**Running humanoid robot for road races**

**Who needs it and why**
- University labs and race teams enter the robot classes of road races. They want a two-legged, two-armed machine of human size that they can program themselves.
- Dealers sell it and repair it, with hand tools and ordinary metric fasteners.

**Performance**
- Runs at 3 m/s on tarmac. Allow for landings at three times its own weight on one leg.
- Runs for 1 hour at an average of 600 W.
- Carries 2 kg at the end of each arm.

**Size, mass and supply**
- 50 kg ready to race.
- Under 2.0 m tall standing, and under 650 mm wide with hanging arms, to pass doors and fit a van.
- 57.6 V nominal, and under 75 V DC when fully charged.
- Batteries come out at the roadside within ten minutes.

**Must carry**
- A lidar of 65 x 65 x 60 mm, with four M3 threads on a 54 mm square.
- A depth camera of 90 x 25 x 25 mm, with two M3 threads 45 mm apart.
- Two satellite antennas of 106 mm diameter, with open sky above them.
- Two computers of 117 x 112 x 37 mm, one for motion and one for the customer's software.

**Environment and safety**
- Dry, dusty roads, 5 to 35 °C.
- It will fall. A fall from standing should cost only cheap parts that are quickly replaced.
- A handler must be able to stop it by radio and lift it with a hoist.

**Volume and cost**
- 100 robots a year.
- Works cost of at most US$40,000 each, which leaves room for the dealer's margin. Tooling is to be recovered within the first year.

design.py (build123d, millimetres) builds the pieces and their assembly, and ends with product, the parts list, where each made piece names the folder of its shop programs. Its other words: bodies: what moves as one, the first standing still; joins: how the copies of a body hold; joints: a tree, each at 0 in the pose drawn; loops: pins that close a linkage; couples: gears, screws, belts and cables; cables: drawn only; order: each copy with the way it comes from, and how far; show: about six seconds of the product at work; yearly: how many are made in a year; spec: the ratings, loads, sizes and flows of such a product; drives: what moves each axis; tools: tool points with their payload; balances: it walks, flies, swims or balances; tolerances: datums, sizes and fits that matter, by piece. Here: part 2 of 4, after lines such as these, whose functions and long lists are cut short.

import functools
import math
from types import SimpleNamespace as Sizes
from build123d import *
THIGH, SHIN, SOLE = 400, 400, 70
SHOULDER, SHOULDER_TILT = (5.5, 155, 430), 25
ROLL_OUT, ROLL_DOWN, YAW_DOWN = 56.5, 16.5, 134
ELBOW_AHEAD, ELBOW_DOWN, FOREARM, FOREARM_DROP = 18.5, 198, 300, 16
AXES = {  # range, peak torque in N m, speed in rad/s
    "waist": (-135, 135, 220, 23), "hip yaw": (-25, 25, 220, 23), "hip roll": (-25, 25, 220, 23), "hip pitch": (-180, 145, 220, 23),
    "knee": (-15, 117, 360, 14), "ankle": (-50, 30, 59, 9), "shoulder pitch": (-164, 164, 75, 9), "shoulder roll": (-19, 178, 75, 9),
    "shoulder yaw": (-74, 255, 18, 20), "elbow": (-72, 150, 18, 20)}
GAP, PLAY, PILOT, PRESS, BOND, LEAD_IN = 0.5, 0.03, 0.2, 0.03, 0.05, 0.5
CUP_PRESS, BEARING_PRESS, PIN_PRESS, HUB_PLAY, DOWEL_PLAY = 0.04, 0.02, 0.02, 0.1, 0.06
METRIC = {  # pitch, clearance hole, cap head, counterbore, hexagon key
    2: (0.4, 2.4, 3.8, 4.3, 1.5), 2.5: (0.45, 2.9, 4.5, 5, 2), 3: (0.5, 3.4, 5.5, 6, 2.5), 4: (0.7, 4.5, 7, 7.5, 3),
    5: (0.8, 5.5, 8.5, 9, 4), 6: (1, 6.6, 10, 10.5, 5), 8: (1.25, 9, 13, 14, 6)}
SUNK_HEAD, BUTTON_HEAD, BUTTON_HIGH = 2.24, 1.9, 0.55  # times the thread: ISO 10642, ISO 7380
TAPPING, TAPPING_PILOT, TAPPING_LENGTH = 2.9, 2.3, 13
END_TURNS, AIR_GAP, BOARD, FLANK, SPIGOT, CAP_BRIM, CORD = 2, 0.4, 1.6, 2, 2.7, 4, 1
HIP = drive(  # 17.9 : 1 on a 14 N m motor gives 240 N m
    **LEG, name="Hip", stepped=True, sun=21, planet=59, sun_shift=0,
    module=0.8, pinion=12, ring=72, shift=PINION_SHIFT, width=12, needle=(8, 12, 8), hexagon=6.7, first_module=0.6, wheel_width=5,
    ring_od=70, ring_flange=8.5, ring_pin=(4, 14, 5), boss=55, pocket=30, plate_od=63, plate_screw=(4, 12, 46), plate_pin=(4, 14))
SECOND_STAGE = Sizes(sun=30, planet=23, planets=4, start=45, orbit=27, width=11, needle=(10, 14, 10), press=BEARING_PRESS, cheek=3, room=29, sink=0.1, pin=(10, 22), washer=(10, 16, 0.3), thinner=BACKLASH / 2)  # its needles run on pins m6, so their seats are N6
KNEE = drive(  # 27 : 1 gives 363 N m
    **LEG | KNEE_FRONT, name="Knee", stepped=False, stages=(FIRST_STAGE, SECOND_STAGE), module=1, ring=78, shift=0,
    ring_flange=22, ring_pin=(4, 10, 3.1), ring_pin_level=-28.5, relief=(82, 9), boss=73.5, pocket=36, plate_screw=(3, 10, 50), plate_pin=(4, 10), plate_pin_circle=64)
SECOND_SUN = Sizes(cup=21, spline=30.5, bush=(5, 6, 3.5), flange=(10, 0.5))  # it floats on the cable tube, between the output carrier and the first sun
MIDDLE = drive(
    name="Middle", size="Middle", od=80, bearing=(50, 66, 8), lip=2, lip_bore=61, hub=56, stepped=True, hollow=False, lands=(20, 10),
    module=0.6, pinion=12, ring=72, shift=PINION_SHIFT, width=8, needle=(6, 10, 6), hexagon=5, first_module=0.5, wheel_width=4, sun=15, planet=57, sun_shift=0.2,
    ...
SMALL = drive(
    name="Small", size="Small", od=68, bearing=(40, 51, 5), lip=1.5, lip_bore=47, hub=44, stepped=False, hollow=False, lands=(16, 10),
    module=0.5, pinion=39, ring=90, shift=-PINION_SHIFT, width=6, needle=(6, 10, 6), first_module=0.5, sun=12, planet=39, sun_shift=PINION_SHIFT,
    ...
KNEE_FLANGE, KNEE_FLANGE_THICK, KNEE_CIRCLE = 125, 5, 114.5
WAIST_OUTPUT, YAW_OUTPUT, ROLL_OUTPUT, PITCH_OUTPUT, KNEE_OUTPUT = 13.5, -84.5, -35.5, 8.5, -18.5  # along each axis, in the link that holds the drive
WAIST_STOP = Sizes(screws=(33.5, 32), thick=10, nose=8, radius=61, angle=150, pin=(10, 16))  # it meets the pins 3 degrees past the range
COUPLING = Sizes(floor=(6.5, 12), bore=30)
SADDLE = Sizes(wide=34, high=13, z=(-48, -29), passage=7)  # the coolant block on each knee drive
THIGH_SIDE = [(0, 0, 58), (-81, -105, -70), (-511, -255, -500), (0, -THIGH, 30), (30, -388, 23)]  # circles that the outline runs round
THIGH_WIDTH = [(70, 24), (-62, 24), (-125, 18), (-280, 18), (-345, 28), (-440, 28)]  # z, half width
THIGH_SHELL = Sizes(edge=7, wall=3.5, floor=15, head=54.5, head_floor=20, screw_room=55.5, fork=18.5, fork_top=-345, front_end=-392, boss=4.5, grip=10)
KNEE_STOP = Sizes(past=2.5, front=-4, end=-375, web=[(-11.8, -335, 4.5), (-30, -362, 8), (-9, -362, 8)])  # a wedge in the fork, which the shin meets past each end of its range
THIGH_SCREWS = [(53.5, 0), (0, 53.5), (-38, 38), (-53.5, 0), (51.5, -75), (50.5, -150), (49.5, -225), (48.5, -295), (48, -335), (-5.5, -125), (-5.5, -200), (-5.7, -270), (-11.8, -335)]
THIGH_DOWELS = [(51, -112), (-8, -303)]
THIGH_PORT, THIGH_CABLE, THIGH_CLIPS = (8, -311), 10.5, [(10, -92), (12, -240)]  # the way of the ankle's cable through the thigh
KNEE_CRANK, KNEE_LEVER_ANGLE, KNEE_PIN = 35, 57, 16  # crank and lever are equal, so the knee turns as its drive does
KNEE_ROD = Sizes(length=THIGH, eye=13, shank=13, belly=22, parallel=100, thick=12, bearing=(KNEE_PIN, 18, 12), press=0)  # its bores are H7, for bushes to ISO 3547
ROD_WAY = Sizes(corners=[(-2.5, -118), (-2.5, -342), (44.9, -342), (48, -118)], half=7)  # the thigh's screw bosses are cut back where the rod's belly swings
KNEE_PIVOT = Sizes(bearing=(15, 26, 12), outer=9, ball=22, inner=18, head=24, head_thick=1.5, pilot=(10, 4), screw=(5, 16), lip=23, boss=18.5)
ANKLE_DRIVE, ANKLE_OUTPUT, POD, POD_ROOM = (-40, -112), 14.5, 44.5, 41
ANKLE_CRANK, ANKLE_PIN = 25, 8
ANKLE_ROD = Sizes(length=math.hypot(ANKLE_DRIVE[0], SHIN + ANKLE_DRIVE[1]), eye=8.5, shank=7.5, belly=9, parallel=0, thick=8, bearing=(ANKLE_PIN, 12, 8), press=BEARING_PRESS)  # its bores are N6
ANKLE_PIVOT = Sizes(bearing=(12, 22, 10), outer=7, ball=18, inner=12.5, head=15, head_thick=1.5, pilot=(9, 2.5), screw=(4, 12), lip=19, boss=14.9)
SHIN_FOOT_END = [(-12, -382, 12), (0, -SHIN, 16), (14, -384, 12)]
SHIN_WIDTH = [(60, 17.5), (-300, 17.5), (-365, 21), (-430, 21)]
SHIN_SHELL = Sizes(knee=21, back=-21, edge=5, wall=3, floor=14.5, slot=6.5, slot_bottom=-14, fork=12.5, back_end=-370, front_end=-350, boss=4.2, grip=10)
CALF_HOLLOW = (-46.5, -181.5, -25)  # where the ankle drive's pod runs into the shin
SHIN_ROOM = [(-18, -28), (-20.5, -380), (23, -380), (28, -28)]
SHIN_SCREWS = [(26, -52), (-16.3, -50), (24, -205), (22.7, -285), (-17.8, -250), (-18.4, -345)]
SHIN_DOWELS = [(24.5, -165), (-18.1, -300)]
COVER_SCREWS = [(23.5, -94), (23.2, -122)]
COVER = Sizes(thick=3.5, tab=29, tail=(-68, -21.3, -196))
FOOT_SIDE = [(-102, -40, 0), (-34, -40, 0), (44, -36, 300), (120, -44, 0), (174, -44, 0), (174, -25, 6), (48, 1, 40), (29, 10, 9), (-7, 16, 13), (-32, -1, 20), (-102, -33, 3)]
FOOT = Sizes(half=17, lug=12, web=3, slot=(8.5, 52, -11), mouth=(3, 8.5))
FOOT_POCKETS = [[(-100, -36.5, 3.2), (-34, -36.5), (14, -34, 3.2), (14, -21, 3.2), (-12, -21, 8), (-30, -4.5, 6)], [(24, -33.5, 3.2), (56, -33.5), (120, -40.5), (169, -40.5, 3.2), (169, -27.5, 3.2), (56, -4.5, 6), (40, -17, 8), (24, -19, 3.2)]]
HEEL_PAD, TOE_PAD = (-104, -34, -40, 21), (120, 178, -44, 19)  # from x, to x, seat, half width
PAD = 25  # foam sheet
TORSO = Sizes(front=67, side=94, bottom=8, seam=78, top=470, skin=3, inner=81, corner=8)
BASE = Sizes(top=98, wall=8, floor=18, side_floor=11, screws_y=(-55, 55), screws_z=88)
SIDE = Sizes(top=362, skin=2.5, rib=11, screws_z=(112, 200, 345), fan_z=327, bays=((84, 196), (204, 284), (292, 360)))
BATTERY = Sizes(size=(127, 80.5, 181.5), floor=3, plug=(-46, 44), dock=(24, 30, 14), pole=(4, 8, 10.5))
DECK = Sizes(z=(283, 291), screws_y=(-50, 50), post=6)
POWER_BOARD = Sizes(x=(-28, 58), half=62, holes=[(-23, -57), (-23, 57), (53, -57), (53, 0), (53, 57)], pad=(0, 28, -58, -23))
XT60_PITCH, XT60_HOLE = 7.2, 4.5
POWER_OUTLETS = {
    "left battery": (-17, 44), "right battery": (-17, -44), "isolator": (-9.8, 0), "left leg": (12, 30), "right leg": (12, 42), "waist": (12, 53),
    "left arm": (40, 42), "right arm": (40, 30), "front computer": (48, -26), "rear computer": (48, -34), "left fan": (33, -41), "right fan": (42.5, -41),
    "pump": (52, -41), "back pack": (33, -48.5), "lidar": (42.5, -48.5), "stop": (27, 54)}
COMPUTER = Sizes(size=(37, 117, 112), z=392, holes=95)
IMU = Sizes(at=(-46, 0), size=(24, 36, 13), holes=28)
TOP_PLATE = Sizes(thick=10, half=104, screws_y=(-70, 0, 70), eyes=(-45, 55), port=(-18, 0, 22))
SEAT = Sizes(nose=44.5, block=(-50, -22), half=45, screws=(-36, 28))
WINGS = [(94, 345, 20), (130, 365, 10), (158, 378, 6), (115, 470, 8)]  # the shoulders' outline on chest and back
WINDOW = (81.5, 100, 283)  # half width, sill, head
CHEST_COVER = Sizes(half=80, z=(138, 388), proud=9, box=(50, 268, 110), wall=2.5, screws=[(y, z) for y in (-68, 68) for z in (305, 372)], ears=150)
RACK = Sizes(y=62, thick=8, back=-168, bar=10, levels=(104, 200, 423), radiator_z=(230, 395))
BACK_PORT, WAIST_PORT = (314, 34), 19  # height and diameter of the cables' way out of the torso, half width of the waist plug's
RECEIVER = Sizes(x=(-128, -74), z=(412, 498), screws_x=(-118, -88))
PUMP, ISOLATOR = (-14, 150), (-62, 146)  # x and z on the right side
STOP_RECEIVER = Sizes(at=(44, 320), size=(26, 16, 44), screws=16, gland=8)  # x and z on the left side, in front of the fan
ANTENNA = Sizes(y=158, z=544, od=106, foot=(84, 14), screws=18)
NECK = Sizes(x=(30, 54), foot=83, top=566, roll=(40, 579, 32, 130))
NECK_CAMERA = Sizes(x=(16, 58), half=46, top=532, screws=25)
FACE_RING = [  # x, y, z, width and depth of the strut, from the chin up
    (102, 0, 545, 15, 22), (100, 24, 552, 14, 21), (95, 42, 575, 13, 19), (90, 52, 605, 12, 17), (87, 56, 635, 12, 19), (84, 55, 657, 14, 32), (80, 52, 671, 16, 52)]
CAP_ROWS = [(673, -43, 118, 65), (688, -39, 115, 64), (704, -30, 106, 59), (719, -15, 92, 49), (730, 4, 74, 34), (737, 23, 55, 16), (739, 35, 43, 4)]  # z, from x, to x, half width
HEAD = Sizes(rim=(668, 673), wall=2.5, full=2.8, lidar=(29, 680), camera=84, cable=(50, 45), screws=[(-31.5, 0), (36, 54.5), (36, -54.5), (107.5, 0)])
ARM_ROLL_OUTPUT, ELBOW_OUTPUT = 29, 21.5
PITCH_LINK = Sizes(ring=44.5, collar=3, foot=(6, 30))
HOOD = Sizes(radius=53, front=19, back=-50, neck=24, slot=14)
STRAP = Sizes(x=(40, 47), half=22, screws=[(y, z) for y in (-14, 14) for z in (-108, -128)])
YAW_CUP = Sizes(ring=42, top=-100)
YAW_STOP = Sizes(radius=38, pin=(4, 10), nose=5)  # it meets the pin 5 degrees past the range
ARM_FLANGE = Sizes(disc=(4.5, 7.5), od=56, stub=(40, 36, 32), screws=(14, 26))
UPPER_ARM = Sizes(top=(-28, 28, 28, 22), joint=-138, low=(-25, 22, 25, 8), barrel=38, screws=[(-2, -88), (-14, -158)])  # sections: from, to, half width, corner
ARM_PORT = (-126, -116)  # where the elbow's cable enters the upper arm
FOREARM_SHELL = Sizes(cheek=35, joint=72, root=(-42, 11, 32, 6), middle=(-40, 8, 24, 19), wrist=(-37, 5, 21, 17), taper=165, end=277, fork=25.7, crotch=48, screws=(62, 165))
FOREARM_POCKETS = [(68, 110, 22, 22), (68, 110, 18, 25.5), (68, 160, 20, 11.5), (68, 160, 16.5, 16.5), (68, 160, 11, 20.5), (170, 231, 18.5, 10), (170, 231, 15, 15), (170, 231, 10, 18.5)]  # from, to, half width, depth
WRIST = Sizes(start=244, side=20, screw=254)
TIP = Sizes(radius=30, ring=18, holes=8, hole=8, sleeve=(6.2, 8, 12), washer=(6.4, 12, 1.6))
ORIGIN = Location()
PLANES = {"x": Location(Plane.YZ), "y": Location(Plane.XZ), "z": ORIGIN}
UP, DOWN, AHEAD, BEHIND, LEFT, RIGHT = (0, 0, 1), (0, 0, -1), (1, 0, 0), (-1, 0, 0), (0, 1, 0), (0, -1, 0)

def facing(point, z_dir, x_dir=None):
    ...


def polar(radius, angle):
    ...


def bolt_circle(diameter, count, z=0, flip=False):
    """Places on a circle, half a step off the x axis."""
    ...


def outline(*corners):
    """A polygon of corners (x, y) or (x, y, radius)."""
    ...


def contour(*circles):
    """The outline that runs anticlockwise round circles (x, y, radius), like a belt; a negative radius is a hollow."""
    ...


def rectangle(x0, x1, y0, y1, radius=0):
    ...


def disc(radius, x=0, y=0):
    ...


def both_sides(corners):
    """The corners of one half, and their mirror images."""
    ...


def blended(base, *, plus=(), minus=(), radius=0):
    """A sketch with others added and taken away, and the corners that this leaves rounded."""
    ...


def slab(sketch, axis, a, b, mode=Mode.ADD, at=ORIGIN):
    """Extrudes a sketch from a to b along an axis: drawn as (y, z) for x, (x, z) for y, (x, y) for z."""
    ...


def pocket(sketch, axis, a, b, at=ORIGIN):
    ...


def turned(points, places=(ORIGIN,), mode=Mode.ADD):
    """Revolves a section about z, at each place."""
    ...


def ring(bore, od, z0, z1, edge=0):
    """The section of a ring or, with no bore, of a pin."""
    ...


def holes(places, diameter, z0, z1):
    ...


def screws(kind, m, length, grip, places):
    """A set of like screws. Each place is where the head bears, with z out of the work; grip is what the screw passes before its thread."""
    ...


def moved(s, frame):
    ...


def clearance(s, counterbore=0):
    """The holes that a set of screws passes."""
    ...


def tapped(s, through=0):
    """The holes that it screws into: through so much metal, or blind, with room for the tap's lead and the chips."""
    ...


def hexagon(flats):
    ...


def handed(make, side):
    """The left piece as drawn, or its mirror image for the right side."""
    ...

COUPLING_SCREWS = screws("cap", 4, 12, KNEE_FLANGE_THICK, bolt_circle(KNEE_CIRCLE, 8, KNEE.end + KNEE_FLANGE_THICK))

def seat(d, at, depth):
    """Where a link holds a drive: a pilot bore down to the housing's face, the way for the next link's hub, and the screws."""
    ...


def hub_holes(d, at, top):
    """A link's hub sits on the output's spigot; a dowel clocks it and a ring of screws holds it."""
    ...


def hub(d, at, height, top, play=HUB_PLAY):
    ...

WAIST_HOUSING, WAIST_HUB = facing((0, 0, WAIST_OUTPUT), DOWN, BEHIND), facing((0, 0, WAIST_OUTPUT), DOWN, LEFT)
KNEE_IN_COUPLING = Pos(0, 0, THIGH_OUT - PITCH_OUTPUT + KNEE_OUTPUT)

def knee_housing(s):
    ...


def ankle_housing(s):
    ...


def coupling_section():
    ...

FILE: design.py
def make_knee_coupling():
    """A cup on the pitch drive's output that takes the knee drive by its flange."""
    with BuildPart() as part:
        turned(coupling_section())
        hub_holes(HIP, ORIGIN, COUPLING.floor[1])
        tapped(moved(COUPLING_SCREWS, KNEE_IN_COUPLING))
        pocket(rectangle(KNEE.od / 2 - 6, KNEE_FLANGE, -KNEE.window[0] / 2 - 1, KNEE.window[0] / 2 + 1), "z", COUPLING.floor[1] + 1, KNEE_FLANGE)
    return part.part


SADDLE_PORTS = [facing((KNEE.od / 2 - FLANK + SADDLE.passage, s * SADDLE.wide / 2, sum(SADDLE.z) / 2), (0, s, 0)) for s in (1, -1)]


def make_coolant_block():
    """Bonded to the knee drive's waist; the coolant runs through its one bore."""
    waist = KNEE.od / 2 - FLANK
    with BuildPart() as part:
        slab(outline(*[(x, y, 2 * (x > waist)) for y, x in both_sides([(SADDLE.wide / 2, waist - 8), (SADDLE.wide / 2, waist + SADDLE.high)])]) - disc(waist + BOND), "z", *SADDLE.z)
        holes(SADDLE_PORTS[:1], 4.2, -SADDLE.wide, 0)
        holes(SADDLE_PORTS, 5, -7, 0)  # M5 ports
    return part.part


# ================================================================ thigh, shin and foot
THIGH_FIX = screws("cap", 3, 16, THIGH_SHELL.grip, [facing((x, THIGH_SHELL.grip, z), LEFT) for x, z in THIGH_SCREWS])
SHIN_FIX = screws("cap", 3, 16, SHIN_SHELL.grip, [facing((x, -SHIN_SHELL.grip, z), RIGHT) for x, z in SHIN_SCREWS])
COVER_FIX = screws("sunk", 3, 30, SHIN_WIDTH[0][1] + COVER.thick, [facing((x, -SHIN_WIDTH[0][1] - COVER.thick, z), RIGHT) for x, z in COVER_SCREWS])
SHELL_DOWEL = (3, 12)
LEVER = polar(KNEE_CRANK, KNEE_LEVER_ANGLE)
LEVER_PIN = 28


def on_parting(points):
    return [facing((x, 0, z), LEFT) for x, z in points]


def half_shell(side_view, widths, edge, way):
    """One half of a limb, on the +y or -y side of its parting: the outline, thinned to its widths, with rounded edges."""
    top = [(way * half, z, 150 if 0 < k < len(widths) - 1 else 0) for k, (z, half) in enumerate(widths)]
    with BuildPart() as part:
        slab(side_view, "y", 0, way * 40)
        slab(outline((0, widths[0][0]), *top, (0, widths[-1][0])), "x", -200, 200, Mode.INTERSECT)
        crown = [f for f in part.faces() if f.normal_at().Y * way > 0.5]
        fillet([e for f in crown for e in f.edges() if sum(e in g.edges() for g in crown) == 1], edge)
    return part.part


def inset(circles, wall):
    return contour(*[(x, z, r - wall) for x, z, r in circles])


def bearing_seat(pivot, z, way):
    """A spherical bearing's seat in a cheek, open to the outside, with a lip behind its outer ring."""
    at, bore = facing((0, 0, z), (0, way, 0)), pivot.bearing[1] - BEARING_PRESS
    floor = pivot.inner + (pivot.bearing[2] - pivot.outer) / 2
    turned([(0, 0), (pivot.lip, 0), (pivot.lip, floor), (bore, floor), (bore, 40), (0, 40)], [at], Mode.SUBTRACT)


def thigh_shell(way):
    t, stop = THIGH_SHELL, KNEE_STOP
    bosses = [disc(t.boss, x, z) for x, z in THIGH_SCREWS + THIGH_DOWELS]
    room = blended(inset(THIGH_SIDE, t.wall), plus=[disc(t.screw_room)] * (way < 0), minus=[*bosses, contour(*stop.web)], radius=4.1) & rectangle(-100, 100, t.fork_top - 20, 100)
    low, high = AXES["knee"][:2]
    shins = [Pos(0, -THIGH) * Rot(0, 0, -angle) * contour(*shin_side(way > 0)) for angle in (low - stop.past, high + stop.past)]
    fork = blended(outline((-60, stop.end), (stop.front, stop.end), (stop.front, t.fork_top, 5), (49.5, t.fork_top, 5), (49.5, t.front_end), (80, t.front_end), (80, -450), (-60, -450)), plus=shins)
    with BuildPart() as part:
        add(half_shell(contour(*THIGH_SIDE), THIGH_WIDTH, t.edge, way))
        if way > 0:
            pocket(room, "y", 0, t.floor)
            pocket(disc(t.head - 2 * t.boss), "y", 0, t.head_floor)
            pocket(Pos(*THIGH_PORT) * rectangle(-4.5, 4.5, -20, 20, 4.4), "y", 0, 30)
            clearance(THIGH_FIX, 30)
        else:
            pocket(room, "y", 0, KNEE_OUTPUT - GAP + KNEE.wall)
            pocket(blended(rectangle(0, 42, t.fork_top - 20, -t.head - 8), radius=6), "y", 0, -t.floor)
            seat(KNEE, knee_housing(1), THIGH_WIDTH[0][1] + KNEE_OUTPUT - GAP)
            tapped(THIGH_FIX)
        pocket(outline(*ROD_WAY.corners), "y", 0, way * ROD_WAY.half)
        pocket(fork, "y", 0, way * t.fork)
        bearing_seat(KNEE_PIVOT, -THIGH, way)
        holes(on_parting(THIGH_DOWELS), SHELL_DOWEL[0] + (DOWEL_PLAY if way > 0 else -PIN_PRESS), 0, way * (SHELL_DOWEL[1] / 2 + GAP))
    return part.part


@functools.cache
def make_left_outer_thigh_shell(): return thigh_shell(1)
@functools.cache
def make_left_inner_thigh_shell(): return thigh_shell(-1)
def make_right_outer_thigh_shell(): return handed(make_left_outer_thigh_shell, -1)
def make_right_inner_thigh_shell(): return handed(make_left_inner_thigh_shell, -1)


def shin_side(pod):
    s = SHIN_SHELL
    calf = [(-43.5, -44.9, -22.5), (*ANKLE_DRIVE, POD), CALF_HOLLOW] if pod else []
    return [(*LEVER, KNEE_ROD.eye), (0, 0, s.knee), *calf, *SHIN_FOOT_END]


def shin_shell(way):
    s, pivot = SHIN_SHELL, KNEE_PIVOT
    bosses = [disc(s.boss, x, z) for x, z in SHIN_SCREWS + SHIN_DOWELS + COVER_SCREWS]
    room = blended(outline(*SHIN_ROOM), minus=bosses, radius=4.1)
    crank_room = inset([(*ANKLE_DRIVE, POD), *[CALF_HOLLOW] * (way > 0), (-8, -185, 12.5)], POD - POD_ROOM)
    fork = outline((-50, s.back_end), (-14, s.back_end), (-14, s.front_end, 4.1), (50, s.front_end), (50, -430), (-50, -430))
    with BuildPart() as part:
        add(half_shell(contour(*shin_side(way > 0)), SHIN_WIDTH, s.edge, way))
        slab(disc(pivot.boss / 2), "y", 0, way * pivot.inner)
        if way > 0:
            pocket(rectangle(-8, 14, s.back_end + 10, ANKLE_DRIVE[1] - POD - 8, 6), "y", 0, s.floor)
            pocket(room + crank_room, "y", 0, ANKLE_OUTPUT + GAP - MIDDLE.wall)
            seat(MIDDLE, ankle_housing(1), SHIN_WIDTH[0][1] - ANKLE_OUTPUT - GAP)
            tapped(SHIN_FIX)
            tapped(COVER_FIX)
        else:
            pocket(room, "y", 0, -s.floor)
            pocket(crank_room, "y", 0, -s.slot)
            clearance(SHIN_FIX, 30)
            holes(on_parting(COVER_SCREWS), METRIC[3][1], -30, 0)
        pocket(rectangle(-50, 50, s.slot_bottom, 60), "y", 0, way * s.slot)
        pocket(fork, "y", 0, way * s.fork)
        holes(on_parting([(0, 0)]), pivot.bearing[0] + PLAY, -30, 30)
        holes(on_parting([LEVER]), KNEE_PIN + (PLAY if way < 0 else -PRESS), 0, way * (LEVER_PIN / 2 + 0.2))
        bearing_seat(ANKLE_PIVOT, -SHIN, way)
        holes(on_parting(SHIN_DOWELS), SHELL_DOWEL[0] + (DOWEL_PLAY if way < 0 else -PIN_PRESS), 0, way * (SHELL_DOWEL[1] / 2 + GAP))
    return part.part


@functools.cache
def make_left_outer_shin_shell(): return shin_shell(1)
@functools.cache
def make_left_inner_shin_shell(): return shin_shell(-1)
def make_right_outer_shin_shell(): return handed(make_left_outer_shin_shell, -1)
def make_right_inner_shin_shell(): return handed(make_left_inner_shin_shell, -1)


@functools.cache
def make_left_ankle_cover():
    """The pale cover over the ankle crank, with its tab on the shin and its tail."""
    x, z = ANKLE_DRIVE
    skin = -SHIN_WIDTH[0][1]
    back, front, low = COVER.tail
    tab = outline((x, z + POD - 8), (COVER.tab, COVER_SCREWS[0][1] + 6, 7), (COVER.tab, COVER_SCREWS[1][1] - 6, 7), (x, z - POD - 4))
    tail = outline((x - POD + 3, z), (back, low, 4), (front, low, 4), (front, z))
    with BuildPart() as part:
        slab(blended(disc(POD, x, z), plus=[tab, tail], radius=6), "y", skin, skin - COVER.thick)
        slab((disc(POD, x, z) - disc(POD_ROOM, x, z)) & rectangle(-100, SHIN_SHELL.back - 2, -200, 0), "y", skin, -0.2)
        clearance(COVER_FIX)
    return part.part


def make_right_ankle_cover(): return handed(make_left_ankle_cover, -1)


def crank(d, radius, rod, plane):
    """A crank on a drive's output, with its pin in one piece; the rod runs at the height plane."""
    top, pin = plane - rod.thick / 2 - GAP, rod.bearing[0] - PLAY
    end = plane + rod.thick / 2 + 0.2
    with BuildPart() as part:
        slab(contour((0, 0, d.hub / 2), (radius, 0, rod.eye - 0.5)), "z", d.wall, top)
        hub(d, ORIGIN, d.wall, top, play=PILOT)
        turned([(0, top), (pin + 3, top), (pin + 3, top + 0.3), (pin, top + 0.3), (pin, end, 0.4), (0, end)], [Pos(radius, 0)])
        holes([ORIGIN], d.crank_bore, 0, top)
        tapped(crank_screw(radius, rod, plane))
    return part.part


def crank_screw(radius, rod, plane):
    m = 5 if rod is KNEE_ROD else 3
    return screws("sunk", m, 2 * m + 2, m - 1, [Pos(radius, 0, plane + rod.thick / 2 + 0.2 + m - 1)])


def retainer_section(rod):
    s = crank_screw(0, rod, 0)
    hole, head = METRIC[s.m][1], SUNK_HEAD * s.m + 0.1
    return [(hole, -s.grip), (rod.bearing[1] + 1, -s.grip), (rod.bearing[1] + 1, 0, LEAD_IN), (head, 0), (hole, (hole - head) / 2)]


def retainer(rod):
    with BuildPart() as part:
        turned(retainer_section(rod))
    return part.part


def link_rod(rod):
    """Drawn from the crank's eye along +x; its belly keeps it from buckling."""
    taper = (rod.length - rod.parallel) / 2
    side = sorted({(0, rod.shank / 2), (taper, rod.belly / 2), (taper + rod.parallel, rod.belly / 2), (rod.length, rod.shank / 2)})
    shank = outline(*[(x, -y) for x, y in side], *side[::-1])
    with BuildPart() as part:
        slab(blended(shank, plus=[disc(rod.eye), disc(rod.eye, rod.length)], radius=12), "z", -rod.thick / 2, rod.thick / 2)
        holes([ORIGIN, Pos(rod.length, 0)], rod.bearing[1] - rod.press, -rod.thick, rod.thick)
    return part.part


def pivot_screw(pivot):
    m, length = pivot.screw
    return screws("sunk", m, length, pivot.head_thick + pivot.pilot[1] + 0.3, [Pos(0, 0, pivot.inner + pivot.bearing[2] + pivot.head_thick)])


def shaft_section(pivot):
    """Its head bears on one bearing; the cap draws both inner rings and the link between them tight."""
    reach, od = pivot.inner + pivot.bearing[2], pivot.bearing[0]
    floor = reach - pivot.pilot[1] - 0.3
    return [(0, -reach - pivot.head_thick), (pivot.head, -reach - pivot.head_thick, LEAD_IN), (pivot.head, -reach), (od, -reach), (od, reach - 0.3, LEAD_IN),
            (pivot.pilot[0], reach - 0.3), (pivot.pilot[0], floor), (0, floor)]


def pivot_shaft(pivot):
    with BuildPart() as part:
        turned(shaft_section(pivot))
        tapped(pivot_screw(pivot))
    return part.part


def shaft_cap_section(pivot):
    m, pilot = pivot.screw[0], pivot.pilot[0] - 0.1
    hole, head, low = METRIC[m][1], SUNK_HEAD * m + 0.1, -pivot.head_thick - pivot.pilot[1]
    return [(hole, low), (pilot, low, 0.3), (pilot, -pivot.head_thick), (pivot.head, -pivot.head_thick), (pivot.head, 0, LEAD_IN), (head, 0), (hole, (hole - head) / 2)]


def shaft_cap(pivot):
    with BuildPart() as part:
        turned(shaft_cap_section(pivot))
    return part.part


def make_knee_crank(): return crank(KNEE, KNEE_CRANK, KNEE_ROD, -KNEE_OUTPUT)
def make_ankle_crank(): return crank(MIDDLE, ANKLE_CRANK, ANKLE_ROD, ANKLE_OUTPUT)
def make_knee_rod(): return link_rod(KNEE_ROD)
def make_ankle_rod(): return link_rod(ANKLE_ROD)
def make_knee_rod_retainer(): return retainer(KNEE_ROD)
def make_ankle_rod_retainer(): return retainer(ANKLE_ROD)
def make_knee_shaft(): return pivot_shaft(KNEE_PIVOT)
def make_ankle_shaft(): return pivot_shaft(ANKLE_PIVOT)
def make_knee_shaft_cap(): return shaft_cap(KNEE_PIVOT)
def make_ankle_shaft_cap(): return shaft_cap(ANKLE_PIVOT)


def make_foot():
    f, pivot = FOOT, ANKLE_PIVOT
    cheeks = contour((0, 0, 17), (21.5, -0.5, 13), (62, 34, 13), (-42, 48, 13), (-19.5, 9.5, 13))  # the room that the shin's cheeks sweep
    start, end, floor = f.slot
    with BuildPart() as part:
        slab(outline(*FOOT_SIDE), "y", -f.half, f.half)
        for way in (1, -1):
            pocket(cheeks, "y", way * f.lug, way * f.half)
            for corners in FOOT_POCKETS:
                pocket(outline(*corners), "y", way * f.web, way * f.half)
        slab(disc(pivot.boss / 2), "y", -pivot.inner, pivot.inner)
        slot = ANKLE_ROD.thick / 2 + GAP
        pocket(rectangle(start, end, -slot, slot, slot - 0.3), "z", floor, 30)
        pocket(rectangle(f.mouth[0], end, -slot, slot, slot - 0.3), "z", f.mouth[1], 30)  # the rod leans in here when the toes point down
        holes(on_parting([(0, 0)]), pivot.bearing[0] + PLAY, -f.half, f.half)
        holes(on_parting([(ANKLE_CRANK, 0)]), ANKLE_PIN - PRESS, -f.half, f.half)
    return part.part


def sole_pad(sizes, toe):
    """A rubber block under the foot: its outline runs across the foot, with tread grooves."""
    start, end, top, half = sizes
    lip = [(end, top + 16, 2), (end - 4, top + 16), (end - 4, top)] if toe else [(end, top)]
    with BuildPart() as part:
        slab(outline((start, top), (start, -SOLE, 4), (end, -SOLE, 7), *lip), "y", -half, half)
        for k in range(1, 4):
            x = start + k * (end - start) / 4
            pocket(rectangle(x - 1.5, x + 1.5, -SOLE - 3, -SOLE + 3, 1.4), "y", -half, half)
            pocket(disc(3.5, x, (top - SOLE) / 2 + 2), "y", -half, half)
    return part.part


def make_heel_pad(): return sole_pad(HEEL_PAD, False)
def make_toe_pad(): return sole_pad(TOE_PAD, True)


def foam_pad(corners):
    with BuildPart() as part:
        slab(outline(*corners), "z", 0, PAD)
    return part.part


def make_hip_pad(): return foam_pad(both_sides([(30, -40, 6), (42, -26, 6), (42, 26, 6), (30, 38, 6)]))
def make_elbow_pad(): return foam_pad([(-30, -29, 6), (76, -29, 6), (76, 29, 6), (-30, 29, 6)])
def make_shoulder_pad(): return foam_pad(both_sides([(22, -74, 5), (22, 8, 5)]))
def make_chest_pad(): return foam_pad(both_sides([(45, -56, 5), (45, 56, 5)]))


# ================================================================ torso
INSIDE = TORSO.front - TORSO.skin  # the inner faces of chest and back
SIDE_RIB_Y = (TORSO.inner + TORSO.side) / 2
TOP_UNDER = TORSO.top - TOP_PLATE.thick
POWER_BOARD_Z = DECK.z[1] + DECK.post


def shoulder_frame(s):
    """The shoulder's pitch axis, raised outward: y runs along it, out on the left and in on the right."""
    return Pos(SHOULDER[0], s * SHOULDER[1], SHOULDER[2]) * Rot(s * SHOULDER_TILT, 0, 0)


def seat_place(s):
    return shoulder_frame(s) * Rot(90 - 90 * s, 0, 0)


def plate_fix(way, points, length=12):
    """Button screws through the chest plate (way 1) or the back plate (way -1), at points (y, z)."""
    return screws("button", 4, length, TORSO.skin, [facing((way * TORSO.front, y, z), (way, 0, 0)) for y, z in points])


SEAT_POINTS = [(SEAT.screws[0], v * SEAT.screws[1]) for v in (1, -1)]
FRAME_POINTS = {
    "base": [(y, BASE.screws_z) for y in BASE.screws_y],
    "side": [(s * SIDE_RIB_Y, z) for s in (1, -1) for z in SIDE.screws_z],
    "deck": [(y, sum(DECK.z) / 2) for y in DECK.screws_y],
    "top": [(y, TORSO.top - TOP_PLATE.thick / 2) for y in TOP_PLATE.screws_y],
    "seat": [tuple((seat_place(s) * Pos(0, u, v)).position)[1:] for s in (1, -1) for u, v in SEAT_POINTS]}
FLOOR_FIX = screws("sunk", 3, 10, BATTERY.floor, [Pos(way * (INSIDE - 4.5), y, BASE.top + BATTERY.floor) for way in (1, -1) for y in (-30, 30)])
POWER_BOARD_FIX = screws("cap", 3, 8, BOARD, [Pos(x, y, POWER_BOARD_Z + BOARD) for x, y in POWER_BOARD.holes])
IMU_FIX = screws("cap", 3, 8, 3, [Pos(IMU.at[0], IMU.at[1] + s * IMU.holes / 2, DECK.z[1] + 3) for s in (1, -1)])
COVER_ON_CHEST = screws("button", 3, 12, CHEST_COVER.proud, [facing((TORSO.front + CHEST_COVER.proud, y, z), AHEAD) for y, z in CHEST_COVER.screws])
COVER_ON_SIDES = screws("button", 4, 20, CHEST_COVER.proud + TORSO.skin, [facing((TORSO.front + CHEST_COVER.proud, s * SIDE_RIB_Y, CHEST_COVER.ears), AHEAD) for s in (1, -1)])
BATTERY_PLACES = [Pos(0, s * TORSO.inner / 2, BASE.top + BATTERY.floor) for s in (1, -1)]
DOCK_FIX = screws("button", 3, 8, TORSO.skin, [facing((-TORSO.front, y, BATTERY.size[2] - BATTERY.dock[2] / 2), BEHIND) for y in (-10, 10)])  # drawn on one pack
WAIST_PINS = [Pos(*polar(WAIST_STOP.radius, s * WAIST_STOP.angle), BASE.floor - WAIST_STOP.pin[1]) for s in (1, -1)]
RACK_FIX = screws("sunk", 3, 12, TORSO.skin, [facing((-INSIDE, s * (RACK.y + RACK.thick / 2), z), AHEAD) for s in (1, -1) for z in RACK.levels[::2]])
RACK_POINTS = [(RACK.back, z) for z in RACK.radiator_z] + [(x, RACK.levels[2]) for x in RECEIVER.screws_x]
NECK_FIX = screws("cap", 4, 16, 8, [Pos(x, s * NECK.foot, TORSO.top + 8) for s in (1, -1) for x in (NECK.x[0] + 1, NECK.x[1] - 1)])
NECK_CAMERA_FIX = screws("cap", 3, 16, TOP_PLATE.thick, [facing((sum(NECK_CAMERA.x) / 2, s * NECK_CAMERA.screws, TOP_UNDER), DOWN) for s in (1, -1)])
STAND_FIX = screws("cap", 4, 16, 8, [Pos(way * ANTENNA.foot[1], ANTENNA.foot[0], TORSO.top + 8) for way in (1, -1)])
ANTENNA_FIX = screws("cap", 4, 12, 5, [facing((way * ANTENNA.screws, ANTENNA.y + 10, ANTENNA.z - 5), DOWN) for way in (1, -1)])
LIDAR_FIX = screws("cap", 3, 20, HEAD.lidar[1] - HEAD.rim[0], [facing((HEAD.lidar[0] + x, y, HEAD.rim[0]), DOWN) for x in (-27, 27) for y in (-27, 27)])
CAMERA_FIX = screws("cap", 3, 10, HEAD.rim[1] - HEAD.rim[0], [facing((HEAD.camera, y, HEAD.rim[0]), DOWN) for y in (-22.5, 22.5)])  # the camera's 45 mm holes, taken in its underside
CAP_FIX = screws("tapping", TAPPING, TAPPING_LENGTH, HEAD.rim[1] - HEAD.rim[0], [facing((x, y, HEAD.rim[0]), DOWN) for x, y in HEAD.screws])
FAN_FIX = screws("button", 3, 20, SIDE.skin, [facing((x, TORSO.side, SIDE.fan_z + z), LEFT) for x in (-25, 25) for z in (-25, 25)])  # a 60 mm fan's 50 mm holes


def computer_fix(way):
    half = COMPUTER.holes / 2
    return screws("button", 3, 8, TORSO.skin, [facing((way * TORSO.front, y, COMPUTER.z + z), (way, 0, 0)) for y in (-half, half) for z in (-half, half)])


def side_unit_fix(points):
    """Screws from inside a side panel, drawn on the left, into what hangs on it."""
    return screws("button", 3, 8, SIDE.skin, [facing((x, TORSO.side - SIDE.skin, z), RIGHT) for x, z in points])


PUMP_FIX = side_unit_fix([(-PUMP[0], PUMP[1] + z) for z in (-20, 20)])
ISOLATOR_FIX = side_unit_fix([(-ISOLATOR[0] - 15, ISOLATOR[1] + z) for z in (-14, 14)])
STOP_FIX = side_unit_fix([(STOP_RECEIVER.at[0], STOP_RECEIVER.at[1] + way * STOP_RECEIVER.screws) for way in (-1, 1)])
STOP_PORT = facing((STOP_RECEIVER.at[0], TORSO.side, STOP_RECEIVER.at[1]), LEFT)

def make_torso_base():
    """The tub round the waist drive."""
    t, b = TORSO, BASE
    room = (t.front - b.wall, t.side - t.skin)
    with BuildPart() as part:
        slab(rectangle(-t.front, t.front, -t.side, t.side, t.corner), "z", t.bottom, t.seam)
        chamfer(part.edges().group_by(Axis.Z)[0], 3)
        slab(rectangle(-INSIDE, INSIDE, -t.inner + GAP, t.inner - GAP), "z", t.seam, b.top)
        bosses = [disc(4, place.position.X, place.position.Y) for place in FLOOR_FIX.places]
        pocket(blended(rectangle(-room[0], room[0], -room[1], room[1]), minus=bosses, radius=11), "z", b.floor, b.top)
        for s in (1, -1):
            pocket(rectangle(-room[0], room[0], s * (HIP.od / 2 + 5), s * room[1], 11), "z", b.side_floor + 1, b.top)
        seat(HIP, WAIST_HOUSING, b.floor - WAIST_OUTPUT - GAP)
        pocket(rectangle(-WAIST_PORT, WAIST_PORT, t.seam - 2, b.top + 9), "x", -t.front, 0)
        holes(WAIST_PINS, WAIST_STOP.pin[0] - PRESS, 0, WAIST_STOP.pin[1])
        for way in (1, -1):
            tapped(plate_fix(way, FRAME_POINTS["base"]), through=b.wall - t.skin)
        tapped(FLOOR_FIX)
    return part.part


def make_battery_floor():
    with BuildPart() as part:
        slab(rectangle(-INSIDE + 0.2, INSIDE - 0.2, -TORSO.inner + GAP, TORSO.inner - GAP, 2), "z", BASE.top, BASE.top + BATTERY.floor)
        for s in (1, -1):
            pocket(rectangle(-42, 42, s * 16, s * 64, 8), "z", BASE.top, BASE.top + BATTERY.floor)
        clearance(FLOOR_FIX)
    return part.part


def make_torso_side():
    """A ribbed panel with the fan's grille; both sides share it."""
    t, half = TORSO, INSIDE - SIDE.rib
    with BuildPart() as part:
        slab(rectangle(-INSIDE, INSIDE, t.seam, SIDE.top), "y", t.inner, t.side)
        for low, high in SIDE.bays:
            pocket(rectangle(-half, half, low, high, 7), "y", t.inner, t.side - SIDE.skin)
        for k in range(-2, 3):
            reach = 26 - 2 * k * k
            pocket(rectangle(-reach, reach, SIDE.fan_z + 10 * k - 3.2, SIDE.fan_z + 10 * k + 3.2, 3.1), "y", t.inner, t.side)
        for z in (*SIDE.screws_z, CHEST_COVER.ears):
            for way in (1, -1):
                tapped(plate_fix(way, [(SIDE_RIB_Y, z)]), through=SIDE.rib * any(low < z < high for low, high in SIDE.bays))
        for s in (FAN_FIX, PUMP_FIX, ISOLATOR_FIX, STOP_FIX):
            clearance(s)
        holes([STOP_PORT], STOP_RECEIVER.gland + GAP, -SIDE.skin, 0)
    return part.part


def make_deck():
    """It roofs the batteries and carries the power board and the inertial sensor."""
    with BuildPart() as part:
        slab(rectangle(-INSIDE, INSIDE, -TORSO.inner + GAP, TORSO.inner - GAP), "z", *DECK.z)
        pocket(rectangle(-14, 46, POWER_BOARD.pad[3] + 2, 48, 8), "z", *DECK.z)
        for s in (1, -1):
            x, y = BATTERY.plug
            pocket(rectangle(x - 6, x + 12, s * (y - 20), s * (y + 20), 5), "z", *DECK.z)
        turned(ring(0, 7, -BOARD - DECK.post, -BOARD), POWER_BOARD_FIX.places)
        tapped(POWER_BOARD_FIX)
        tapped(IMU_FIX, through=DECK.z[1] - DECK.z[0])
        for way in (1, -1):
            tapped(plate_fix(way, FRAME_POINTS["deck"]), through=12 * (way < 0))
    return part.part


def make_power_board():
    with BuildPart() as part:
        slab(rectangle(*POWER_BOARD.x, -POWER_BOARD.half, POWER_BOARD.half), "z", 0, BOARD)
        holes([Pos(x, y) for x, y in POWER_BOARD.holes], 3.2, 0, BOARD)
        holes([Pos(x + way * XT60_PITCH / 2, y) for x, y in list(POWER_OUTLETS.values())[:5] for way in (1, -1)], XT60_HOLE, 0, BOARD)
    return part.part


def make_converter_thermal_pad():
    """It takes the 19 V converter's heat to the deck."""
    with BuildPart() as part:
        slab(rectangle(*POWER_BOARD.pad, 3), "z", 0, DECK.post + GAP)
    return part.part


def make_top_plate():
    p = TOP_PLATE
    with BuildPart() as part:
        slab(rectangle(-INSIDE, INSIDE, -p.half, p.half), "z", TOP_UNDER, TORSO.top)
        pocket(rectangle(-32, 22, -72, 72, 8), "z", TOP_UNDER, TORSO.top - TORSO.skin)
        holes([Pos(*p.port[:2])], p.port[2], TOP_UNDER, TORSO.top)
        holes([Pos(p.eyes[0], s * p.eyes[1]) for s in (1, -1)], 8, TOP_UNDER, TORSO.top)  # M8 for the lifting eyes
        for fix in (NECK_FIX, STAND_FIX, moved(STAND_FIX, Rot(0, 0, 180))):
            tapped(fix, through=p.thick)
        clearance(NECK_CAMERA_FIX)
        for way in (1, -1):
            tapped(plate_fix(way, FRAME_POINTS["top"]))
    return part.part


SHOULDER_HOUSING = facing((0, 0, 0), LEFT, DOWN)


def make_shoulder_seat():
    """It holds a shoulder's pitch drive between chest and back."""
    back, front = SEAT.block
    with BuildPart() as part:
        slab(rectangle(-INSIDE - SHOULDER[0], INSIDE - SHOULDER[0], -SEAT.half, SEAT.half), "y", back, front)
        turned([(0, front), (2 * SEAT.nose, front), (2 * SEAT.nose, MIDDLE.wall - GAP, 1.5), (0, MIDDLE.wall - GAP)], [SHOULDER_HOUSING])
        seat(MIDDLE, SHOULDER_HOUSING, -back - GAP)
        for x0, x1 in ((-INSIDE - SHOULDER[0] + 4, -SEAT.nose), (SEAT.nose, INSIDE - SHOULDER[0] - 3)):
            pocket(rectangle(x0, x1, -20, 20, 5.2), "y", back, front - 3)
        for way in (1, -1):
            tapped(moved(plate_fix(way, SEAT_POINTS), Pos(-SHOULDER[0], 0, 0)))
    return part.part


def torso_plate(way):
    x = (way * INSIDE, way * TORSO.front)
    with BuildPart() as part:
        slab(outline(*both_sides([(TORSO.side, TORSO.seam), *WINGS])), "x", *x)
        clearance(plate_fix(way, [p for points in FRAME_POINTS.values() for p in points]))
        clearance(computer_fix(way))
        if way > 0:
            pocket(rectangle(-WINDOW[0], WINDOW[0], WINDOW[1] - 1, WINDOW[2] + 0.1, 1), "x", *x)
            tapped(COVER_ON_CHEST, through=TORSO.skin)
            clearance(COVER_ON_SIDES)
        else:
            clearance(RACK_FIX)
            for place in BATTERY_PLACES:
                clearance(moved(DOCK_FIX, place))
            pocket(disc(BACK_PORT[1] / 2, 0, BACK_PORT[0]), "x", *x)
            pocket(rectangle(-WAIST_PORT, WAIST_PORT, TORSO.seam - 9, BASE.top - 2, 4), "x", *x)
            for k in range(-3, 4):
                pocket(rectangle(14 * k - 3.5, 14 * k + 3.5, 125, 262, 3.4), "x", *x)
    return part.part


def make_chest_plate(): return torso_plate(1)
def make_back_plate(): return torso_plate(-1)


def make_chest_cover():
    """The battery door: its ribs keep the packs in, and its box carries the crash pad."""
    c, back = CHEST_COVER, TORSO.front
    half, low, front = c.box
    with BuildPart() as part:
        slab(rectangle(-c.half, c.half, *c.z, 8), "x", back, back + c.proud)
        chamfer(part.edges().group_by(Axis.X)[-1], 2)
        loft([PLANES["x"] * Pos(0, 0, x) * rectangle(-half - flare, half + flare, low - 3 * flare, c.z[1] - 3, 8) for x, flare in ((back + c.proud, 8), (front, 0))])
        pocket(rectangle(-c.half + 18, c.half - 18, c.z[0] + c.wall, c.z[1] - c.wall - 3, 6), "x", back, back + c.proud - c.wall)
        pocket(rectangle(-half + c.wall, half - c.wall, low + c.wall, c.z[1] - 3 - c.wall, 6), "x", back, front - c.wall)
        for s in (1, -1):
            slab(rectangle(s * 54, s * 58, c.z[0] + 10, low - 30), "x", BATTERY.size[0] / 2 + GAP, back + c.proud - c.wall)
            slab(contour((s * (c.half - 8), c.ears, 9), (s * SIDE_RIB_Y, c.ears, 6.5)), "x", back, back + c.proud)
        clearance(COVER_ON_CHEST)
        clearance(COVER_ON_SIDES)
        holes([place for place in plate_fix(1, FRAME_POINTS["deck"]).places], 10, 0, 3)
    return part.part


def rack_fix(s):
    return screws("button", 4, 16, RACK.thick, [facing((x, s * (RACK.y + RACK.thick), z), (0, s, 0)) for x, z in RACK_POINTS])


def make_rack_frame():
    """One of the two trusses on the back, drawn on the left."""
    r, front = RACK, -TORSO.front
    low, brace, high = r.levels
    bar = r.bar / 2
    with BuildPart() as part:
        slab(rectangle(r.back - bar, front, low - bar, high + bar, 1), "y", r.y, r.y + r.thick)
        for corners in ([(r.back + bar + 10, low + bar, 2), (front - r.bar, low + bar, 2), (front - r.bar, brace - 8, 2)],
                        [(r.back + bar, low + bar + 5, 2), (front - r.bar, brace + 7, 2), (front - r.bar, brace + 110, 2), (r.back + bar, brace + 110, 2)],
                        [(r.back + bar, brace + 120, 2), (front - r.bar, brace + 120, 2), (front - r.bar, high - bar, 2), (r.back + bar, high - bar, 2)]):
            pocket(outline(*corners), "y", r.y, r.y + r.thick)
        clearance(rack_fix(1))
        tapped(screws("sunk", 3, 12, TORSO.skin, RACK_FIX.places[:2]))
    return part.part


def make_antenna_stand():
    a, top = ANTENNA, TORSO.top
    y = a.foot[0]
    with BuildPart() as part:
        slab(outline((y - 8, top), (y + 20, top), (y + 34, a.z - 30, 20), (a.y + 26, a.z - 5), (a.y + 26, a.z), (y + 10, a.z, 4), (y + 10, top + 8, 3), (y - 8, top + 8)), "x", -22, 22)
        for x0, x1 in ((-23, -4), (4, 23)):
            pocket(outline((y + 14, top + 10, 2), (y + 60, top + 10), (a.y + 30, a.z - 20), (a.y + 30, a.z - 5), (y + 14, a.z - 5, 2)), "x", x0, x1)
        clearance(STAND_FIX)
        clearance(ANTENNA_FIX)
    return part.part


# ================================================================ head
def skull(z, x0, x1, half, wall=0):
    """A level cut through the cap: fuller than an ellipse."""
    bend = lambda v: math.copysign(abs(v) ** (2 / HEAD.full), v)
    points = [((x0 + x1) / 2 + ((x1 - x0) / 2 - wall) * bend(c), (half - wall) * bend(s), z) for c, s in (polar(1, 15 + 30 * k) for k in range(12))]
    return Face(Wire([Edge.make_spline(points, periodic=True, parameters=list(range(13)))]))


def make_head_frame():
    """Neck arch, open face ring and the cap's floor in one piece."""
    n, top = NECK, TORSO.top
    low, high = HEAD.rim
    ring_points = [(x, -y, z, w, d) for x, y, z, w, d in FACE_RING[:0:-1]] + FACE_RING
    struts = []
    for k, (x, y, z, wide, deep) in enumerate(ring_points):
        a, b = ring_points[max(k - 1, 0)], ring_points[min(k + 1, len(ring_points) - 1)]
        way = (0, 0, y) if z > low - 20 else (0, b[1] - a[1], b[2] - a[2])
        struts.append(Plane((x, y, z), AHEAD, way) * Face(Wire([Edge.make_ellipse(deep / 2, wide / 2)])))
    arch = outline(*both_sides([(n.foot + 10, top), (n.foot + 10, top + 8), (n.foot - 7, top + 8, 2), (n.foot - 13, n.top, 34)]))
    opening = outline(*both_sides([(n.foot - 21, top - 1), (n.foot - 26, n.top - 14, 22)]))
    with BuildPart() as part:
        slab(arch - opening, "x", *n.x)
        fillet([e for e in part.edges() if e.center().Z > top + 12 and e.bounding_box().size.X < 0.1 and abs(e.center().Y) < n.foot - 22], 3)
        for s in (1, -1):
            slab(rectangle(n.x[0] - 6, n.x[1] + 6, s * (n.foot - 21), s * (n.foot + 10), 4), "z", top, top + 7.9)
        loft([PLANES["x"] * Pos(0, 0, x) * rectangle(-half, half, z - high, z + high, 5)
              for x, half, z, high in ((n.x[1] - 6, 44, n.top - 7, 6), (75, 27, n.top - 10, 7), (FACE_RING[0][0], 16, FACE_RING[0][2] + 2, 8))])
        loft(struts)
        extrude(skull(low, *CAP_ROWS[0][1:]), high - low, dir=UP)
        turned(ring(0, 9, -LIDAR_FIX.grip, -1), LIDAR_FIX.places)
        holes([Pos(HEAD.lidar[0], 0)], 58, low, high)
        holes([Pos(HEAD.cable[0], s * HEAD.cable[1]) for s in (1, -1)], 10, low - 3, high)
        for fix in (NECK_FIX, LIDAR_FIX, CAMERA_FIX, CAP_FIX):
            clearance(fix)
        pocket(disc(n.roll[2] / 2 + 0.1, *n.roll[:2]), "y", -n.roll[3], n.roll[3])
    return part.part


def make_head_cap():
    wall, base = HEAD.wall, CAP_ROWS[0][0]
    inner = [skull(z - wall * k / 4 - (k == 0), x0, x1, half, wall) for k, (z, x0, x1, half) in enumerate(CAP_ROWS[:-1])]
    with BuildPart() as part:
        loft([skull(*row) for row in CAP_ROWS])
        loft(inner, mode=Mode.SUBTRACT)
        for place in CAP_FIX.places:
            x, y, _ = place.position
            way = Vector(x - 36, y).normalized() * 7
            slab(contour((x, y, 4), (x + way.X, y + way.Y, 2)), "z", base, base + 11)
        holes(CAP_FIX.places, TAPPING_PILOT, -CAP_FIX.length - 1, 0)
        pocket(rectangle(-36, 36, base + 12, base + 20, 3.5), "x", 95, 130)  # the depth camera looks out here
    return part.part


# ================================================================ arms
ROLL_CENTRE = (-SHOULDER[0], ROLL_OUT, -ROLL_DOWN)
ARM_ROLL_HUB = facing((ARM_ROLL_OUTPUT, 0, 0), AHEAD, UP)
ARM_YAW_HOUSING, ARM_YAW_HUB = facing((0, 0, -YAW_DOWN), DOWN, BEHIND), facing((0, 0, 0), DOWN, LEFT)
ELBOW_HOUSING, ELBOW_HUB = facing((ELBOW_AHEAD, ELBOW_OUTPUT, -ELBOW_DOWN), LEFT, (-0.5, 0, 0.866)), facing((0, ELBOW_OUTPUT, 0), LEFT, AHEAD)
STRAP_FIX = screws("sunk", 4, 14, STRAP.x[1] - STRAP.x[0], [facing((STRAP.x[1], y, z), AHEAD) for y, z in STRAP.screws])
UPPER_ARM_FIX = screws("cap", 4, 20, 12, [facing((x, -12, z), RIGHT) for x, z in UPPER_ARM.screws])
FOREARM_FIX = screws("cap", 4, 20, 12, [facing((x, -12, -FOREARM_DROP), RIGHT) for x in FOREARM_SHELL.screws])
TIP_SEAT = facing((FOREARM_SHELL.end, 0, -FOREARM_DROP), AHEAD)
TIP_FIX = screws("cap", 6, 25, TIP.sleeve[2] + TIP.washer[2], [TIP_SEAT * Pos(0, 0, TIP.sleeve[2] + TIP.washer[2])])


def stub_fix(way):
    grip = 4
    return screws("cap", 4, 12, grip, [facing((0, way * (ARM_FLANGE.stub[1] / 2 + grip), -z), (0, way, 0)) for z in ARM_FLANGE.screws])


def wrist_fix(way):
    grip = 4
    return screws("cap", 4, 12, grip, [facing((WRIST.screw, way * (WRIST.side / 2 + grip), -FOREARM_DROP), (0, way, 0))])


def yaw_pin(s):
    """The cup has a hole on each side; the pin goes in the one next to the torso."""
    return Pos(0, -s * YAW_STOP.radius, -YAW_DOWN - ARM_FLANGE.disc[1] + GAP)


def shoulder_hub(s):
    return facing((0, 0, 0), (0, s, 0), AHEAD)


def arm_roll_housing(s):
    return facing((ROLL_CENTRE[0] + ARM_ROLL_OUTPUT, s * ROLL_OUT, -ROLL_DOWN), AHEAD, DOWN)


@functools.cache
def make_left_shoulder_bracket():
    """A foot on the pitch drive's output, and a plate that holds the roll drive."""
    p, half = PITCH_LINK, MIDDLE.hub / 2
    face = ROLL_CENTRE[0] + ARM_ROLL_OUTPUT - GAP
    foot, corner = rectangle(*p.foot, -half, half), (p.foot[0] + 5, -half)
    bore = disc((MIDDLE.od + PILOT) / 2, *ROLL_CENTRE[1:])
    away = Vector(corner) - Vector(ROLL_CENTRE[1:])
    touch = tuple(Vector(ROLL_CENTRE[1:]) + polar(p.ring, math.degrees(math.atan2(away.Y, away.X) + math.acos(p.ring / away.length))))[:2]
    with BuildPart() as part:
        slab(disc(p.ring, *ROLL_CENTRE[1:]) + outline((p.foot[0], half), (p.foot[0], -half), (*corner, 9), touch, (ROLL_OUT, half)), "x", face - p.collar, face + MIDDLE.wall)
        seat(MIDDLE, arm_roll_housing(1), p.collar)
        slab(foot - bore, "x", -half, face)
        slab((disc(p.ring - 1, *ROLL_CENTRE[1:]) - bore) & rectangle(0, p.foot[1] + 7, -half - 9, half), "x", face - p.collar, face)  # the lead-in stops short of the foot
        hub(MIDDLE, shoulder_hub(1), p.foot[0], p.foot[1])
    return part.part


def make_right_shoulder_bracket(): return handed(make_left_shoulder_bracket, -1)


def hood_room():
    """Drawn about the roll drive's axis, with z forward and x down."""
    floor = ARM_ROLL_OUTPUT + ROLL_CENTRE[0] - MIDDLE.length
    with BuildPart() as part:
        slab(disc(MIDDLE.od / 2 + 0.1) + rectangle(0, HOOD.radius + 1, -HOOD.slot, HOOD.slot), "z", floor, HOOD.front + 1)
    return part.part


@functools.cache
def make_left_shoulder_hood():
    """A foam cap over the roll drive, open toward the neck (-y) and below (+x), where the cables leave."""
    h = HOOD
    with BuildPart() as part:
        revolve(PLANES["y"] * outline((0, h.front), (h.radius, h.front), (h.radius - 3, h.back, 26), (0, h.back)), Axis.Z)
        add(hood_room(), mode=Mode.SUBTRACT)
        pocket(rectangle(-h.radius, h.radius, -h.radius - 1, -h.neck), "z", h.back, h.front)
    return part.part


def make_right_shoulder_hood(): return handed(make_left_shoulder_hood, -1)


def make_shoulder_strap():
    """From the roll drive's output down to the yaw drive's cup."""
    bottom = -YAW_DOWN + GAP - SMALL.wall
    with BuildPart() as part:
        slab(contour((0, 0, MIDDLE.hub / 2 + 1), (-STRAP.half + 5, bottom + 5, 5), (STRAP.half - 5, bottom + 5, 5)), "x", *STRAP.x)
        hub(MIDDLE, ARM_ROLL_HUB, STRAP.x[0] - ARM_ROLL_OUTPUT, STRAP.x[1] - ARM_ROLL_OUTPUT)
        clearance(STRAP_FIX)
    return part.part


def make_arm_yaw_cup():
    c, bottom = YAW_CUP, -YAW_DOWN + GAP - SMALL.wall
    plan = contour((0, 0, c.ring), (STRAP.x[0], -STRAP.half, 4), (STRAP.x[0], STRAP.half, 4)) & rectangle(-60, STRAP.x[0], -60, 60)
    with BuildPart() as part:
        slab(plan, "z", bottom, c.top)
        seat(SMALL, ARM_YAW_HOUSING, c.top + YAW_DOWN - GAP)
        tapped(STRAP_FIX, through=12)
        holes([yaw_pin(1), yaw_pin(-1)], YAW_STOP.pin[0] - PIN_PRESS, 0, YAW_STOP.pin[1])
    return part.part


def make_arm_flange():
    """On the yaw drive's output; the upper arm's shells close round its stub, and its nose is the stop."""
    f = ARM_FLANGE
    long, wide, end = f.stub
    with BuildPart() as part:
        slab(blended(disc(f.od / 2), plus=[rectangle(0, YAW_STOP.radius + 2, -YAW_STOP.nose, YAW_STOP.nose, 1)], radius=6.2), "z", -f.disc[0], -f.disc[1])
        slab(rectangle(-long / 2, long / 2, -wide / 2, wide / 2, 2), "z", -f.disc[1], -end)
        hub(SMALL, ARM_YAW_HUB, f.disc[0], end)
        for way in (1, -1):
            tapped(stub_fix(way))
    return part.part


def flowing(axis, stations):
    """Sections (from, to, half width, corner) at stations along an axis, eased into each other for a loft."""
    faces = []
    for (p, a), (q, b) in zip(stations, stations[1:]):
        count = round(abs(q - p) / 18)
        for k in range(bool(faces), count + 1):
            ease = (1 - math.cos(math.pi * k / count)) / 2
            low, high, half, corner = (u + (v - u) * ease for u, v in zip(a, b))
            shape = rectangle(low, high, -half, half, corner) if axis == "z" else rectangle(-half, half, low, high, corner)
            faces.append(PLANES[axis] * Pos(0, 0, p + (q - p) * k / count) * shape)
    return faces


def rounded_plate(sketch, half, edge, axis, cut):
    """A thick plate across y with rounded edges, cut off square where the loft takes over."""
    with BuildPart() as part:
        slab(sketch, "y", -half, half)
        fillet([e for way in (0, -1) for e in part.edges().group_by(Axis.Y)[way]], edge)
        split(bisect_by=Plane(PLANES[axis] * Pos(0, 0, cut)), keep=Keep.BOTTOM)
    return part.part


@functools.cache
def upper_arm_body():
    u = UPPER_ARM
    back, front, half, edge = u.low
    side = contour((back + 10, 0, 10), (back + 50, -ELBOW_DOWN + 13, 50), (ELBOW_AHEAD, -ELBOW_DOWN, u.barrel), (front + 12, -ELBOW_DOWN + 48.5, -12), (front - 10, 0, 10))
    with BuildPart() as part:
        add(rounded_plate(side, half, edge, "z", u.joint))
        loft(flowing("z", [(u.joint, u.low), (-50, u.top), (-ARM_FLANGE.disc[1], u.top)]))
    return part.part


def upper_arm_shell(way):
    long, wide, _ = ARM_FLANGE.stub
    axis = (ELBOW_AHEAD, -ELBOW_DOWN)
    with BuildPart() as part:
        add(upper_arm_body())
        split(bisect_by=Plane.XZ, keep=Keep.BOTTOM if way > 0 else Keep.TOP)
        pocket(rectangle(-long / 2 - 0.1, long / 2 + 0.1, -78, 10, 6), "y", 0, way * wide / 2)
        pocket(rectangle(-20, 17, -150, -96, 6), "y", 0, way * 19.5)
        if way > 0:
            seat(SMALL, ELBOW_HOUSING, ELBOW_OUTPUT - GAP)
            tapped(UPPER_ARM_FIX)
        else:
            floor = ELBOW_OUTPUT - SMALL.length - 1
            pocket(disc(SMALL.od / 2 + 0.3, *axis), "y", 0, floor)
            pocket(contour((4, -135, 7), (4, -175, 7)), "y", 0, floor + 1)
            pocket(rectangle(-40, 0, *ARM_PORT), "y", 0, -9)
            clearance(UPPER_ARM_FIX, 30)
        clearance(stub_fix(way), 20)
    return part.part


def make_upper_arm_drive_shell(): return upper_arm_shell(1)
def make_upper_arm_cover_shell(): return upper_arm_shell(-1)


@functools.cache
def forearm_body():
    f = FOREARM_SHELL
    low, high, half, edge = f.root
    side = contour((0, 0, f.cheek), (f.joint - 42, low + 36, 36), (f.end, low + 10, 10), (f.end, high - 10, 10), (f.joint - 4, high + 50, -50))
    with BuildPart() as part:
        add(rounded_plate(side, half, edge, "x", f.joint))
        loft(flowing("x", [(f.joint, f.root), (f.taper, f.middle), (f.end, f.wrist)]))
    return part.part


def forearm_shell(way):
    f, z = FOREARM_SHELL, -FOREARM_DROP
    with BuildPart() as part:
        add(forearm_body())
        split(bisect_by=Plane.XZ, keep=Keep.BOTTOM if way > 0 else Keep.TOP)
        pocket(outline((-60, -60), (f.crotch, -60), (f.crotch, 4, 9), (f.crotch + 14, 20, 9), (f.crotch + 14, 60), (-60, 60)), "y", 0, way * f.fork)
        for start, end, half, deep in FOREARM_POCKETS:
            pocket(rectangle(start, end, z - half, z + half, 6), "y", 0, way * deep)
        pocket(rectangle(WRIST.start - 7, f.end + 7, z - WRIST.side / 2 - 0.1, z + WRIST.side / 2 + 0.1, 6), "y", 0, way * WRIST.side / 2)
        clearance(wrist_fix(way), 20)
        if way > 0:
            hub(SMALL, ELBOW_HUB, f.fork - ELBOW_OUTPUT, 20)
            tapped(FOREARM_FIX)
        else:
            clearance(FOREARM_FIX, 30)
    return part.part


def make_forearm_drive_shell(): return forearm_shell(1)
def make_forearm_cover_shell(): return forearm_shell(-1)


def make_wrist_block():
    """Held between the forearm's shells; the tip screws to it."""
    half = WRIST.side / 2
    with BuildPart() as part:
        slab(rectangle(-half, half, -FOREARM_DROP - half, -FOREARM_DROP + half), "x", WRIST.start, FOREARM_SHELL.end)
        tapped(wrist_fix(1), through=WRIST.side)
        tapped(TIP_FIX)
    return part.part


def make_arm_tip():
    """A rubber ball with a ring of holes, drawn along x at the forearm's end. Its screw bears on a sleeve."""
    centre = facing((FOREARM, 0, -FOREARM_DROP), AHEAD, LEFT)
    with BuildPart() as part:
        with Locations(centre):
            Sphere(TIP.radius)
        split(bisect_by=Plane.YZ.offset(FOREARM_SHELL.end))
        holes([TIP_SEAT], TIP.sleeve[1], 0, 60)
        holes([TIP_SEAT], TIP.washer[1] + GAP, TIP.sleeve[2], 60)
        holes([centre * place for place in bolt_circle(2 * TIP.ring, TIP.holes)], TIP.hole, -12, TIP.radius)
    return part.part


# ================================================================ bought parts
def threads(*sets):
    """The tapped holes that sets of screws find in a bought unit."""
    point = lambda place, z: list((place * Pos(0, 0, z)).position)
    return [{"male": False, "d": s.m, "pitch": METRIC[s.m][0], "from": point(p, -s.grip), "to": point(p, -s.length - 1.5 * METRIC[s.m][0])} for s in sets for p in s.places]


def plain(points):
    with BuildPart() as part:
        turned(points)
    return part.part


def make_screw(kind, m, length):
    """ISO 4762, ISO 10642, ISO 7380 and pan-head tapping screws."""
    _, _, cap, _, key = METRIC.get(m, METRIC[3])
    head = {"cap": [(m, 0), (cap, 0), (cap, m, m / 10), (0, m)],
            "sunk": [(m, (1 - SUNK_HEAD) * m / 2), (SUNK_HEAD * m, 0), (0, 0)],
            "button": [(m, 0), (BUTTON_HEAD * m, 0), (BUTTON_HEAD * m, m / 12), (1.7 * m, m / 4.5), (0.78 * m, BUTTON_HIGH * m), (0, BUTTON_HIGH * m)],
            "tapping": [(m, 0), (5.5, 0), (5.5, 1.4), (3.6, 2.4), (0, 2.4)]}[kind]
    top, key = head[-1][1], key if kind == "cap" else 0.62 * m
    with BuildPart() as part:
        turned([(0, -length), (m, -length, m / 10), *head])
        pocket(hexagon(key), "z", top - (0.55 if kind == "cap" else 0.4) * m, top)
    return part.part


def make_pin(diameter, length):
    return plain(ring(0, diameter, 0, length, diameter / 10))


def make_ball_bearing(bore, od, width, outer):
    split_at = bore + 0.32 * (od - bore)
    return plain(ring(split_at + 0.1, od, 0, width, 0.3) if outer else ring(bore, split_at, 0, width))


def make_spherical_bearing(pivot, outer):
    bore, od, width = pivot.bearing
    step = (width - pivot.outer) / 2
    return plain(ring(pivot.ball + 0.05, od, step, width - step, 0.3) if outer else ring(bore, pivot.ball, 0, width, step))


def make_crossed_roller(d, outer):
    middle = (d.spigot + d.seat) / 2
    return plain(ring(middle + 0.05, d.seat, *d.race, 0.3) if outer else ring(d.spigot, middle - 0.05, *d.race))


def make_needle_bearing(bore, od, width):
    return plain(ring(bore, od, 0, width, 0.3))


def make_bush(bore, od, width):
    """A wrapped bush is sold larger than its seat."""
    return plain(ring(bore + PLAY, od + CUP_PRESS, 0, width, 0.3))


def make_flanged_bush():
    """Drawn on the face that its flange bears on."""
    (bore, od, length), (flange, thick) = SECOND_SUN.bush, SECOND_SUN.flange
    return plain([(bore + HUB_PLAY, thick), (flange, thick), (flange, 0), (od, 0), (od, thick - length, 0.2), (bore + HUB_PLAY, thick - length)])


def make_thrust_washer():
    bore, od, thick = SECOND_STAGE.washer
    return plain(ring(bore + HUB_PLAY, od, 0, thick))


def make_sleeve(bore, od, length):
    return plain(ring(bore, od, 0, length))


def make_nut():
    """ISO 4032 M3."""
    with BuildPart() as part:
        slab(hexagon(5.5) - disc(1.5), "z", 0, 2.4)
    return part.part


def make_grommet(hole):
    """For a wall of 3 mm, which lies from z = 0 down."""
    wall = -TORSO.skin
    return plain([(hole - 4, 2, 0.8), (hole + 2, 2, 0.8), (hole + 2, 0), (hole, 0), (hole, wall), (hole + 2, wall), (hole + 2, wall - 2, 0.8), (hole - 4, wall - 2, 0.8)])
